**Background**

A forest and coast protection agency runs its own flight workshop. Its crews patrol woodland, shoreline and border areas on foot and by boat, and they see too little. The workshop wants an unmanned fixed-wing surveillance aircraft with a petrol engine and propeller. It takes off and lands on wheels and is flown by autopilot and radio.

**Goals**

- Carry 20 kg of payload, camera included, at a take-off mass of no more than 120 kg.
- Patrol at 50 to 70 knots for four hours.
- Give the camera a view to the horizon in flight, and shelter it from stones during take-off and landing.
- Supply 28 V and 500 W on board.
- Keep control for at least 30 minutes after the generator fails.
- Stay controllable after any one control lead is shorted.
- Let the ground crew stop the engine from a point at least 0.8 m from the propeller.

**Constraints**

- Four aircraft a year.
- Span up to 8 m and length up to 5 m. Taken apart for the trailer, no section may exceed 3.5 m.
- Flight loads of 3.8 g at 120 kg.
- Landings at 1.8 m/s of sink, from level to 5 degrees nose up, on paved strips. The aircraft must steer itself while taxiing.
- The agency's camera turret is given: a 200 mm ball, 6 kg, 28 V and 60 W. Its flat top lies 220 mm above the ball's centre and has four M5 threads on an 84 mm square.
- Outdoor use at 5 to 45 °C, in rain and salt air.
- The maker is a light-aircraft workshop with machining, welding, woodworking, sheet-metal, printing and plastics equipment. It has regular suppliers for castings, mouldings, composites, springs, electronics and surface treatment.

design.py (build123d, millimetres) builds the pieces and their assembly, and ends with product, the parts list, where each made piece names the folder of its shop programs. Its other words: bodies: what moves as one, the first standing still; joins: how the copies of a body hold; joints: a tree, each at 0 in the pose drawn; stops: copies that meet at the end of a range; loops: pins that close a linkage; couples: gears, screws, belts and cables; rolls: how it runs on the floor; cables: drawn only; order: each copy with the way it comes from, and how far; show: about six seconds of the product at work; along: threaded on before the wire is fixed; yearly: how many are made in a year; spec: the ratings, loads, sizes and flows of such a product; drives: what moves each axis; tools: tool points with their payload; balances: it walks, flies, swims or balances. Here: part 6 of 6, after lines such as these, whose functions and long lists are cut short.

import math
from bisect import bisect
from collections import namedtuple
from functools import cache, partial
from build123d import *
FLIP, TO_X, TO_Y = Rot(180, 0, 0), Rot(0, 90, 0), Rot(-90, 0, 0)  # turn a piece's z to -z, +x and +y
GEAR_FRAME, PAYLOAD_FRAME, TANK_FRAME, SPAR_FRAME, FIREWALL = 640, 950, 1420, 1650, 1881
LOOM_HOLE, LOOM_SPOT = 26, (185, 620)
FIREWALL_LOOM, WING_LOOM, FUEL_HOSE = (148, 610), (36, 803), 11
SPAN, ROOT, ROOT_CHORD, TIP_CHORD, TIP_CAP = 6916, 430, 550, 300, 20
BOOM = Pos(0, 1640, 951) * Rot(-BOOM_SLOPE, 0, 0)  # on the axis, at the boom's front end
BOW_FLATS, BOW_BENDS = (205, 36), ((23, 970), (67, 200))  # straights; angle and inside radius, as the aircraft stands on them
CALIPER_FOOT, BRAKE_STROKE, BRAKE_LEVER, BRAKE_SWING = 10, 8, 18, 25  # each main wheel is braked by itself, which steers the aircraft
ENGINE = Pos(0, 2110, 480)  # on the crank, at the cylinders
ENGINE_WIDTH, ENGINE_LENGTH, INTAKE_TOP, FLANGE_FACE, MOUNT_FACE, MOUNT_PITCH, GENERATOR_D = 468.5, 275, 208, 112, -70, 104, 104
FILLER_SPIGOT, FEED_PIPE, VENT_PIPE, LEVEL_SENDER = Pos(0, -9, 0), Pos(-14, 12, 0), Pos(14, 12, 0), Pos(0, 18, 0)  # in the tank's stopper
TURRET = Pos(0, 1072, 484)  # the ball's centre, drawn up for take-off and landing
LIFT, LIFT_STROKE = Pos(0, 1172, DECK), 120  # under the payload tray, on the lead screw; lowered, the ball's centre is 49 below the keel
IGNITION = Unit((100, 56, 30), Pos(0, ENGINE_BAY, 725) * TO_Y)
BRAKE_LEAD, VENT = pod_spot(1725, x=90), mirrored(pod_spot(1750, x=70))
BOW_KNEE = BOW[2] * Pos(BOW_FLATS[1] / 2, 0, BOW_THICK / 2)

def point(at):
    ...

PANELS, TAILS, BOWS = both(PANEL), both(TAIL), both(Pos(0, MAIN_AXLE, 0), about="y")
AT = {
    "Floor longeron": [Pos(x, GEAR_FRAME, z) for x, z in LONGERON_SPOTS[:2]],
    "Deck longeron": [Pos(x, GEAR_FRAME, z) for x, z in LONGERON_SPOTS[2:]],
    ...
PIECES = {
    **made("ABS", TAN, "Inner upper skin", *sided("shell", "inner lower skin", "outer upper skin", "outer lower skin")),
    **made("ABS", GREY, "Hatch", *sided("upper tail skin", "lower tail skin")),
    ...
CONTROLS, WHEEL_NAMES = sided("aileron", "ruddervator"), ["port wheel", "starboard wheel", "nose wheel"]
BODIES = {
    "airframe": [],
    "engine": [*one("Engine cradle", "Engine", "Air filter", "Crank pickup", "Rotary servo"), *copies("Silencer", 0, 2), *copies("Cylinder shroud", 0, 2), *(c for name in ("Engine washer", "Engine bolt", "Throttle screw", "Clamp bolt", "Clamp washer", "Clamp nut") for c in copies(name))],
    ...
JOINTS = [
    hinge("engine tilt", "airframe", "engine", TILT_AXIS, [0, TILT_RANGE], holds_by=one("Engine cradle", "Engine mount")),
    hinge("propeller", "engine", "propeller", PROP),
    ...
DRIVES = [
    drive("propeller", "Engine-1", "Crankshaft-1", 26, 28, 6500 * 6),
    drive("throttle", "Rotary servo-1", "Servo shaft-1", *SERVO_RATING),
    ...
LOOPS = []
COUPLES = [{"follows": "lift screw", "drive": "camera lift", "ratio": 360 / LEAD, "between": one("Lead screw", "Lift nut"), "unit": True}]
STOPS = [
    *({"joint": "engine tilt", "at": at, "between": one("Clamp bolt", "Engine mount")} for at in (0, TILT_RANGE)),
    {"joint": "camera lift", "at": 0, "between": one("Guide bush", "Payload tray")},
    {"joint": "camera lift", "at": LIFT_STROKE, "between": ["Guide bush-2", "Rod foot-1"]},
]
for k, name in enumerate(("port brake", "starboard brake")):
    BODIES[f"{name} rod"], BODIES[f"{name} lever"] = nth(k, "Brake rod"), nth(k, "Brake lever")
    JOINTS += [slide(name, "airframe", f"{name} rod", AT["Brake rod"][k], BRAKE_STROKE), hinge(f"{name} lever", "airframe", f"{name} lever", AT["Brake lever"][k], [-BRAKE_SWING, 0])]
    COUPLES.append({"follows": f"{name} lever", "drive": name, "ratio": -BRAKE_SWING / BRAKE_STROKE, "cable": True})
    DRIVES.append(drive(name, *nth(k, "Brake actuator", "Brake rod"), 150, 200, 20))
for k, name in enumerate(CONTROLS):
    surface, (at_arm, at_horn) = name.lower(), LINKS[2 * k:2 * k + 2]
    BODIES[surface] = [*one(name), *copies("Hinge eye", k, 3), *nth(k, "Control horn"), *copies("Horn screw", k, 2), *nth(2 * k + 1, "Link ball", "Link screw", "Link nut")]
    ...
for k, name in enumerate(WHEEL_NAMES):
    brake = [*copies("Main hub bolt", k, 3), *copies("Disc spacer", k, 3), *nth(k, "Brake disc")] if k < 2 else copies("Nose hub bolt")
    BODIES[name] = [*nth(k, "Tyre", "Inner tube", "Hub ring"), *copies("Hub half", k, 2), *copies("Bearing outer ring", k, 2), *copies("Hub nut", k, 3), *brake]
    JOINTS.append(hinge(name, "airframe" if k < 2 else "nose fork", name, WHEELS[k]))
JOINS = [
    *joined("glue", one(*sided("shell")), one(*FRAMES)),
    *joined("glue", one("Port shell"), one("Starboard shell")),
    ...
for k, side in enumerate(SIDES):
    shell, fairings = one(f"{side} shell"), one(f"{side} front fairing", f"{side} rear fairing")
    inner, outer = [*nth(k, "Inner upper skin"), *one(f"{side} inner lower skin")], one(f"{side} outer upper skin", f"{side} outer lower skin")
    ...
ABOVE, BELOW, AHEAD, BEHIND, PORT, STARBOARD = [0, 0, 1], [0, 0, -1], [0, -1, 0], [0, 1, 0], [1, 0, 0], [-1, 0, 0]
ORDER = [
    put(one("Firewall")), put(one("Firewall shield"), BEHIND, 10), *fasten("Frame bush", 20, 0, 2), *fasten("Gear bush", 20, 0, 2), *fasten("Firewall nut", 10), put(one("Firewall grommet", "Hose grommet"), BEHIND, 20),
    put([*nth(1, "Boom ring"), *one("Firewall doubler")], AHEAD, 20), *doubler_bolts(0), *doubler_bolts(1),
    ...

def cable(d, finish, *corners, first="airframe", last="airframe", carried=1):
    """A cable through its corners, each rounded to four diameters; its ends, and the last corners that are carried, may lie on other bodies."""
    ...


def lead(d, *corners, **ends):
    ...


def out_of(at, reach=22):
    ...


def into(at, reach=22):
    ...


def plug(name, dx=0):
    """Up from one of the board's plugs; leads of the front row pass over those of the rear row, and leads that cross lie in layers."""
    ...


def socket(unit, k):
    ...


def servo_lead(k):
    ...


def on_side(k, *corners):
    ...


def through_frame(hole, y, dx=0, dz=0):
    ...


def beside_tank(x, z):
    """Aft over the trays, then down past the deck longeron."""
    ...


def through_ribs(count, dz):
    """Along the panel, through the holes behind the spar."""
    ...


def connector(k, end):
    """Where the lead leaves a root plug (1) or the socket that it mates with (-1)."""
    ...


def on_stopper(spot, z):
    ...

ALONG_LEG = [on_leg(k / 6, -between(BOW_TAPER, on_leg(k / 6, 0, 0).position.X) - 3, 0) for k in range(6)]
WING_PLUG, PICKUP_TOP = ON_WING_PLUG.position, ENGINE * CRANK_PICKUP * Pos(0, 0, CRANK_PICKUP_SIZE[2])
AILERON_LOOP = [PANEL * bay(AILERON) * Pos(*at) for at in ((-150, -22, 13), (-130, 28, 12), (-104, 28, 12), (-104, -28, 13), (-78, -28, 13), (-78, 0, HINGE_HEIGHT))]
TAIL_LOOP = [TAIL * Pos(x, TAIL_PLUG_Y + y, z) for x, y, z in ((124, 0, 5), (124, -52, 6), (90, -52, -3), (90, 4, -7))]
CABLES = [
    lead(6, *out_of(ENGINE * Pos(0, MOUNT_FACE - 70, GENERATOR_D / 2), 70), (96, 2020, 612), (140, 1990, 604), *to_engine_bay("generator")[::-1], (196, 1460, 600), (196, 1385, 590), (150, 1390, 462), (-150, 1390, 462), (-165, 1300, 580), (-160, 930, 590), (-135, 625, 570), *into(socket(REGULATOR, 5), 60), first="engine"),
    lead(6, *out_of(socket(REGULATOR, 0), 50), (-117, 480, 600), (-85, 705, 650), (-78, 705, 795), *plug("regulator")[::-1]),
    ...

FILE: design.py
for k, side in enumerate(("port", "starboard")):
    in_boom = [BOOM * Pos(*at) for at in ((18, 2400, 19), (18, 2600, 19))]
    CABLES += [
        lead(5, *plug(f"{side} wing"), *on_side(k, (120, 1000, 792), (120, 1440, 806), (70, 1590, 803), *through_frame(WING_LOOM, SPAR_FRAME), (WING_LOOM[0], WING_PLUG.Y, WING_PLUG.Z), *into(connector(0, 1), 60))),
        lead(4, *on_side(k, *out_of(connector(0, -1)), *through_ribs(6, 0), *AILERON_LOOP, servo_lead(0))),  # with a loop, so that the servo comes out of its bay to be unplugged
        lead(4, *plug(f"{side} tail"), (50 - 8 * k, 1000, 812), (10 - 8 * k, 1300, 860), (-42 - 8 * k, 1500, 930), *into(connector(4 + k, 1), 40)),
        lead(4, *out_of(connector(4 + k, -1), 60), *on_side(k, *in_boom, *into(connector(2, 1), 16))),
        lead(4, *on_side(k, connector(2, -1), *TAIL_LOOP, servo_lead(2))),
        lead(4, *plug(f"{side} brake"), *on_side(k, *beside_tank(144, 774), (193, 1540, 640), *through_frame(LOOM_SPOT, SPAR_FRAME, 7, -6), (150, 1705, 462), *out_of(BRAKE_LEAD * Pos(0, 0, -26), 50), *ALONG_LEG, BOWS[0] * BOW_KNEE * Pos(-75, -36, 6), *into(BOWS[0] * BOW_KNEE * Pos(-BOW_FLATS[1] / 2, -12, 10) * TO_X * FLIP, 24))),
        lead(3, AT["Brake rod"][k] * Pos(0, 0, BRAKE_STROKE + 4), AT["Brake rod"][k] * Pos(0, 0, 75), AT["Brake lever"][k] * Pos(-3, -BRAKE_LEVER, 1.7) * Pos(-30, 0, 0), AT["Brake lever"][k] * Pos(-3, -BRAKE_LEVER, 1.7), first=f"{side} brake rod", last=f"{side} brake lever", carried=0),  # a Bowden cable; the stops of its sheath are left out
        cable(6, "red rubber", *out_of(socket(IGNITION, 3 - 3 * k), 36), *on_side(k, (70, 1955, 801), (128, 1950, 710), (134, 1950, 550), (150, 1990, 530), (225, 2040, 520), *into(ENGINE * Pos(ENGINE_WIDTH / 2 - 10, -8, 0) * TO_Y * FLIP, 30)), last="engine"),
    ]

product = {
    "name": "Surveillance aircraft",
    "yearly": 4,
    "pieces": PIECES,
    "bodies": BODIES,
    "joins": JOINS,
    "joints": JOINTS,
    "loops": LOOPS,
    "couples": COUPLES,
    "stops": STOPS,
    "drives": DRIVES,
    "tools": [{"on": "Payload tray-1", "at": point(TURRET), "payload_kg": 20}],
    "balances": True,
    "rolls": {"along": AHEAD, "wheels": [[name, f"Tyre-{k + 1}"] for k, name in enumerate(WHEEL_NAMES)]},
    "cables": CABLES,
    "order": ORDER,
    "show": [
        {"move": {"port aileron": 20, "starboard aileron": -15, "port ruddervator": 25, "starboard ruddervator": 25, "port brake": BRAKE_STROKE, "nose steering": 25}, "seconds": 1},
        {"move": {"port aileron": -15, "starboard aileron": 20, "port ruddervator": -25, "starboard ruddervator": 25, "port brake": 0, "starboard brake": BRAKE_STROKE, "nose steering": -25, "propeller": 180, "throttle": 20}, "seconds": 1.2},
        {"move": {"port aileron": 0, "starboard aileron": 0, "port ruddervator": 0, "starboard ruddervator": 0, "starboard brake": 0, "nose steering": 0, "propeller": 720, "camera lift": LIFT_STROKE, "camera tilt": -90}, "seconds": 1.5},
        {"move": {"roll": 1500, "propeller": 3600, "throttle": 75, "camera pan": 180, "port ruddervator": 15, "starboard ruddervator": 15}, "seconds": 3, "steady": True},
    ],
    "spec": {
        "grams": 88000,  # estimated: 120 kg at take-off, less 18 kg of fuel and 14 kg of spare payload
        "size": [SPAN, None, None], "volts": 28, "watts": 500,
        "flows": [{"of": "petrol", "bar": 0, "in": point(on_stopper(FILLER_SPIGOT, 22)), "out": point(on_stopper(FEED_PIPE, 15)), "bore": 3}],
    },
}
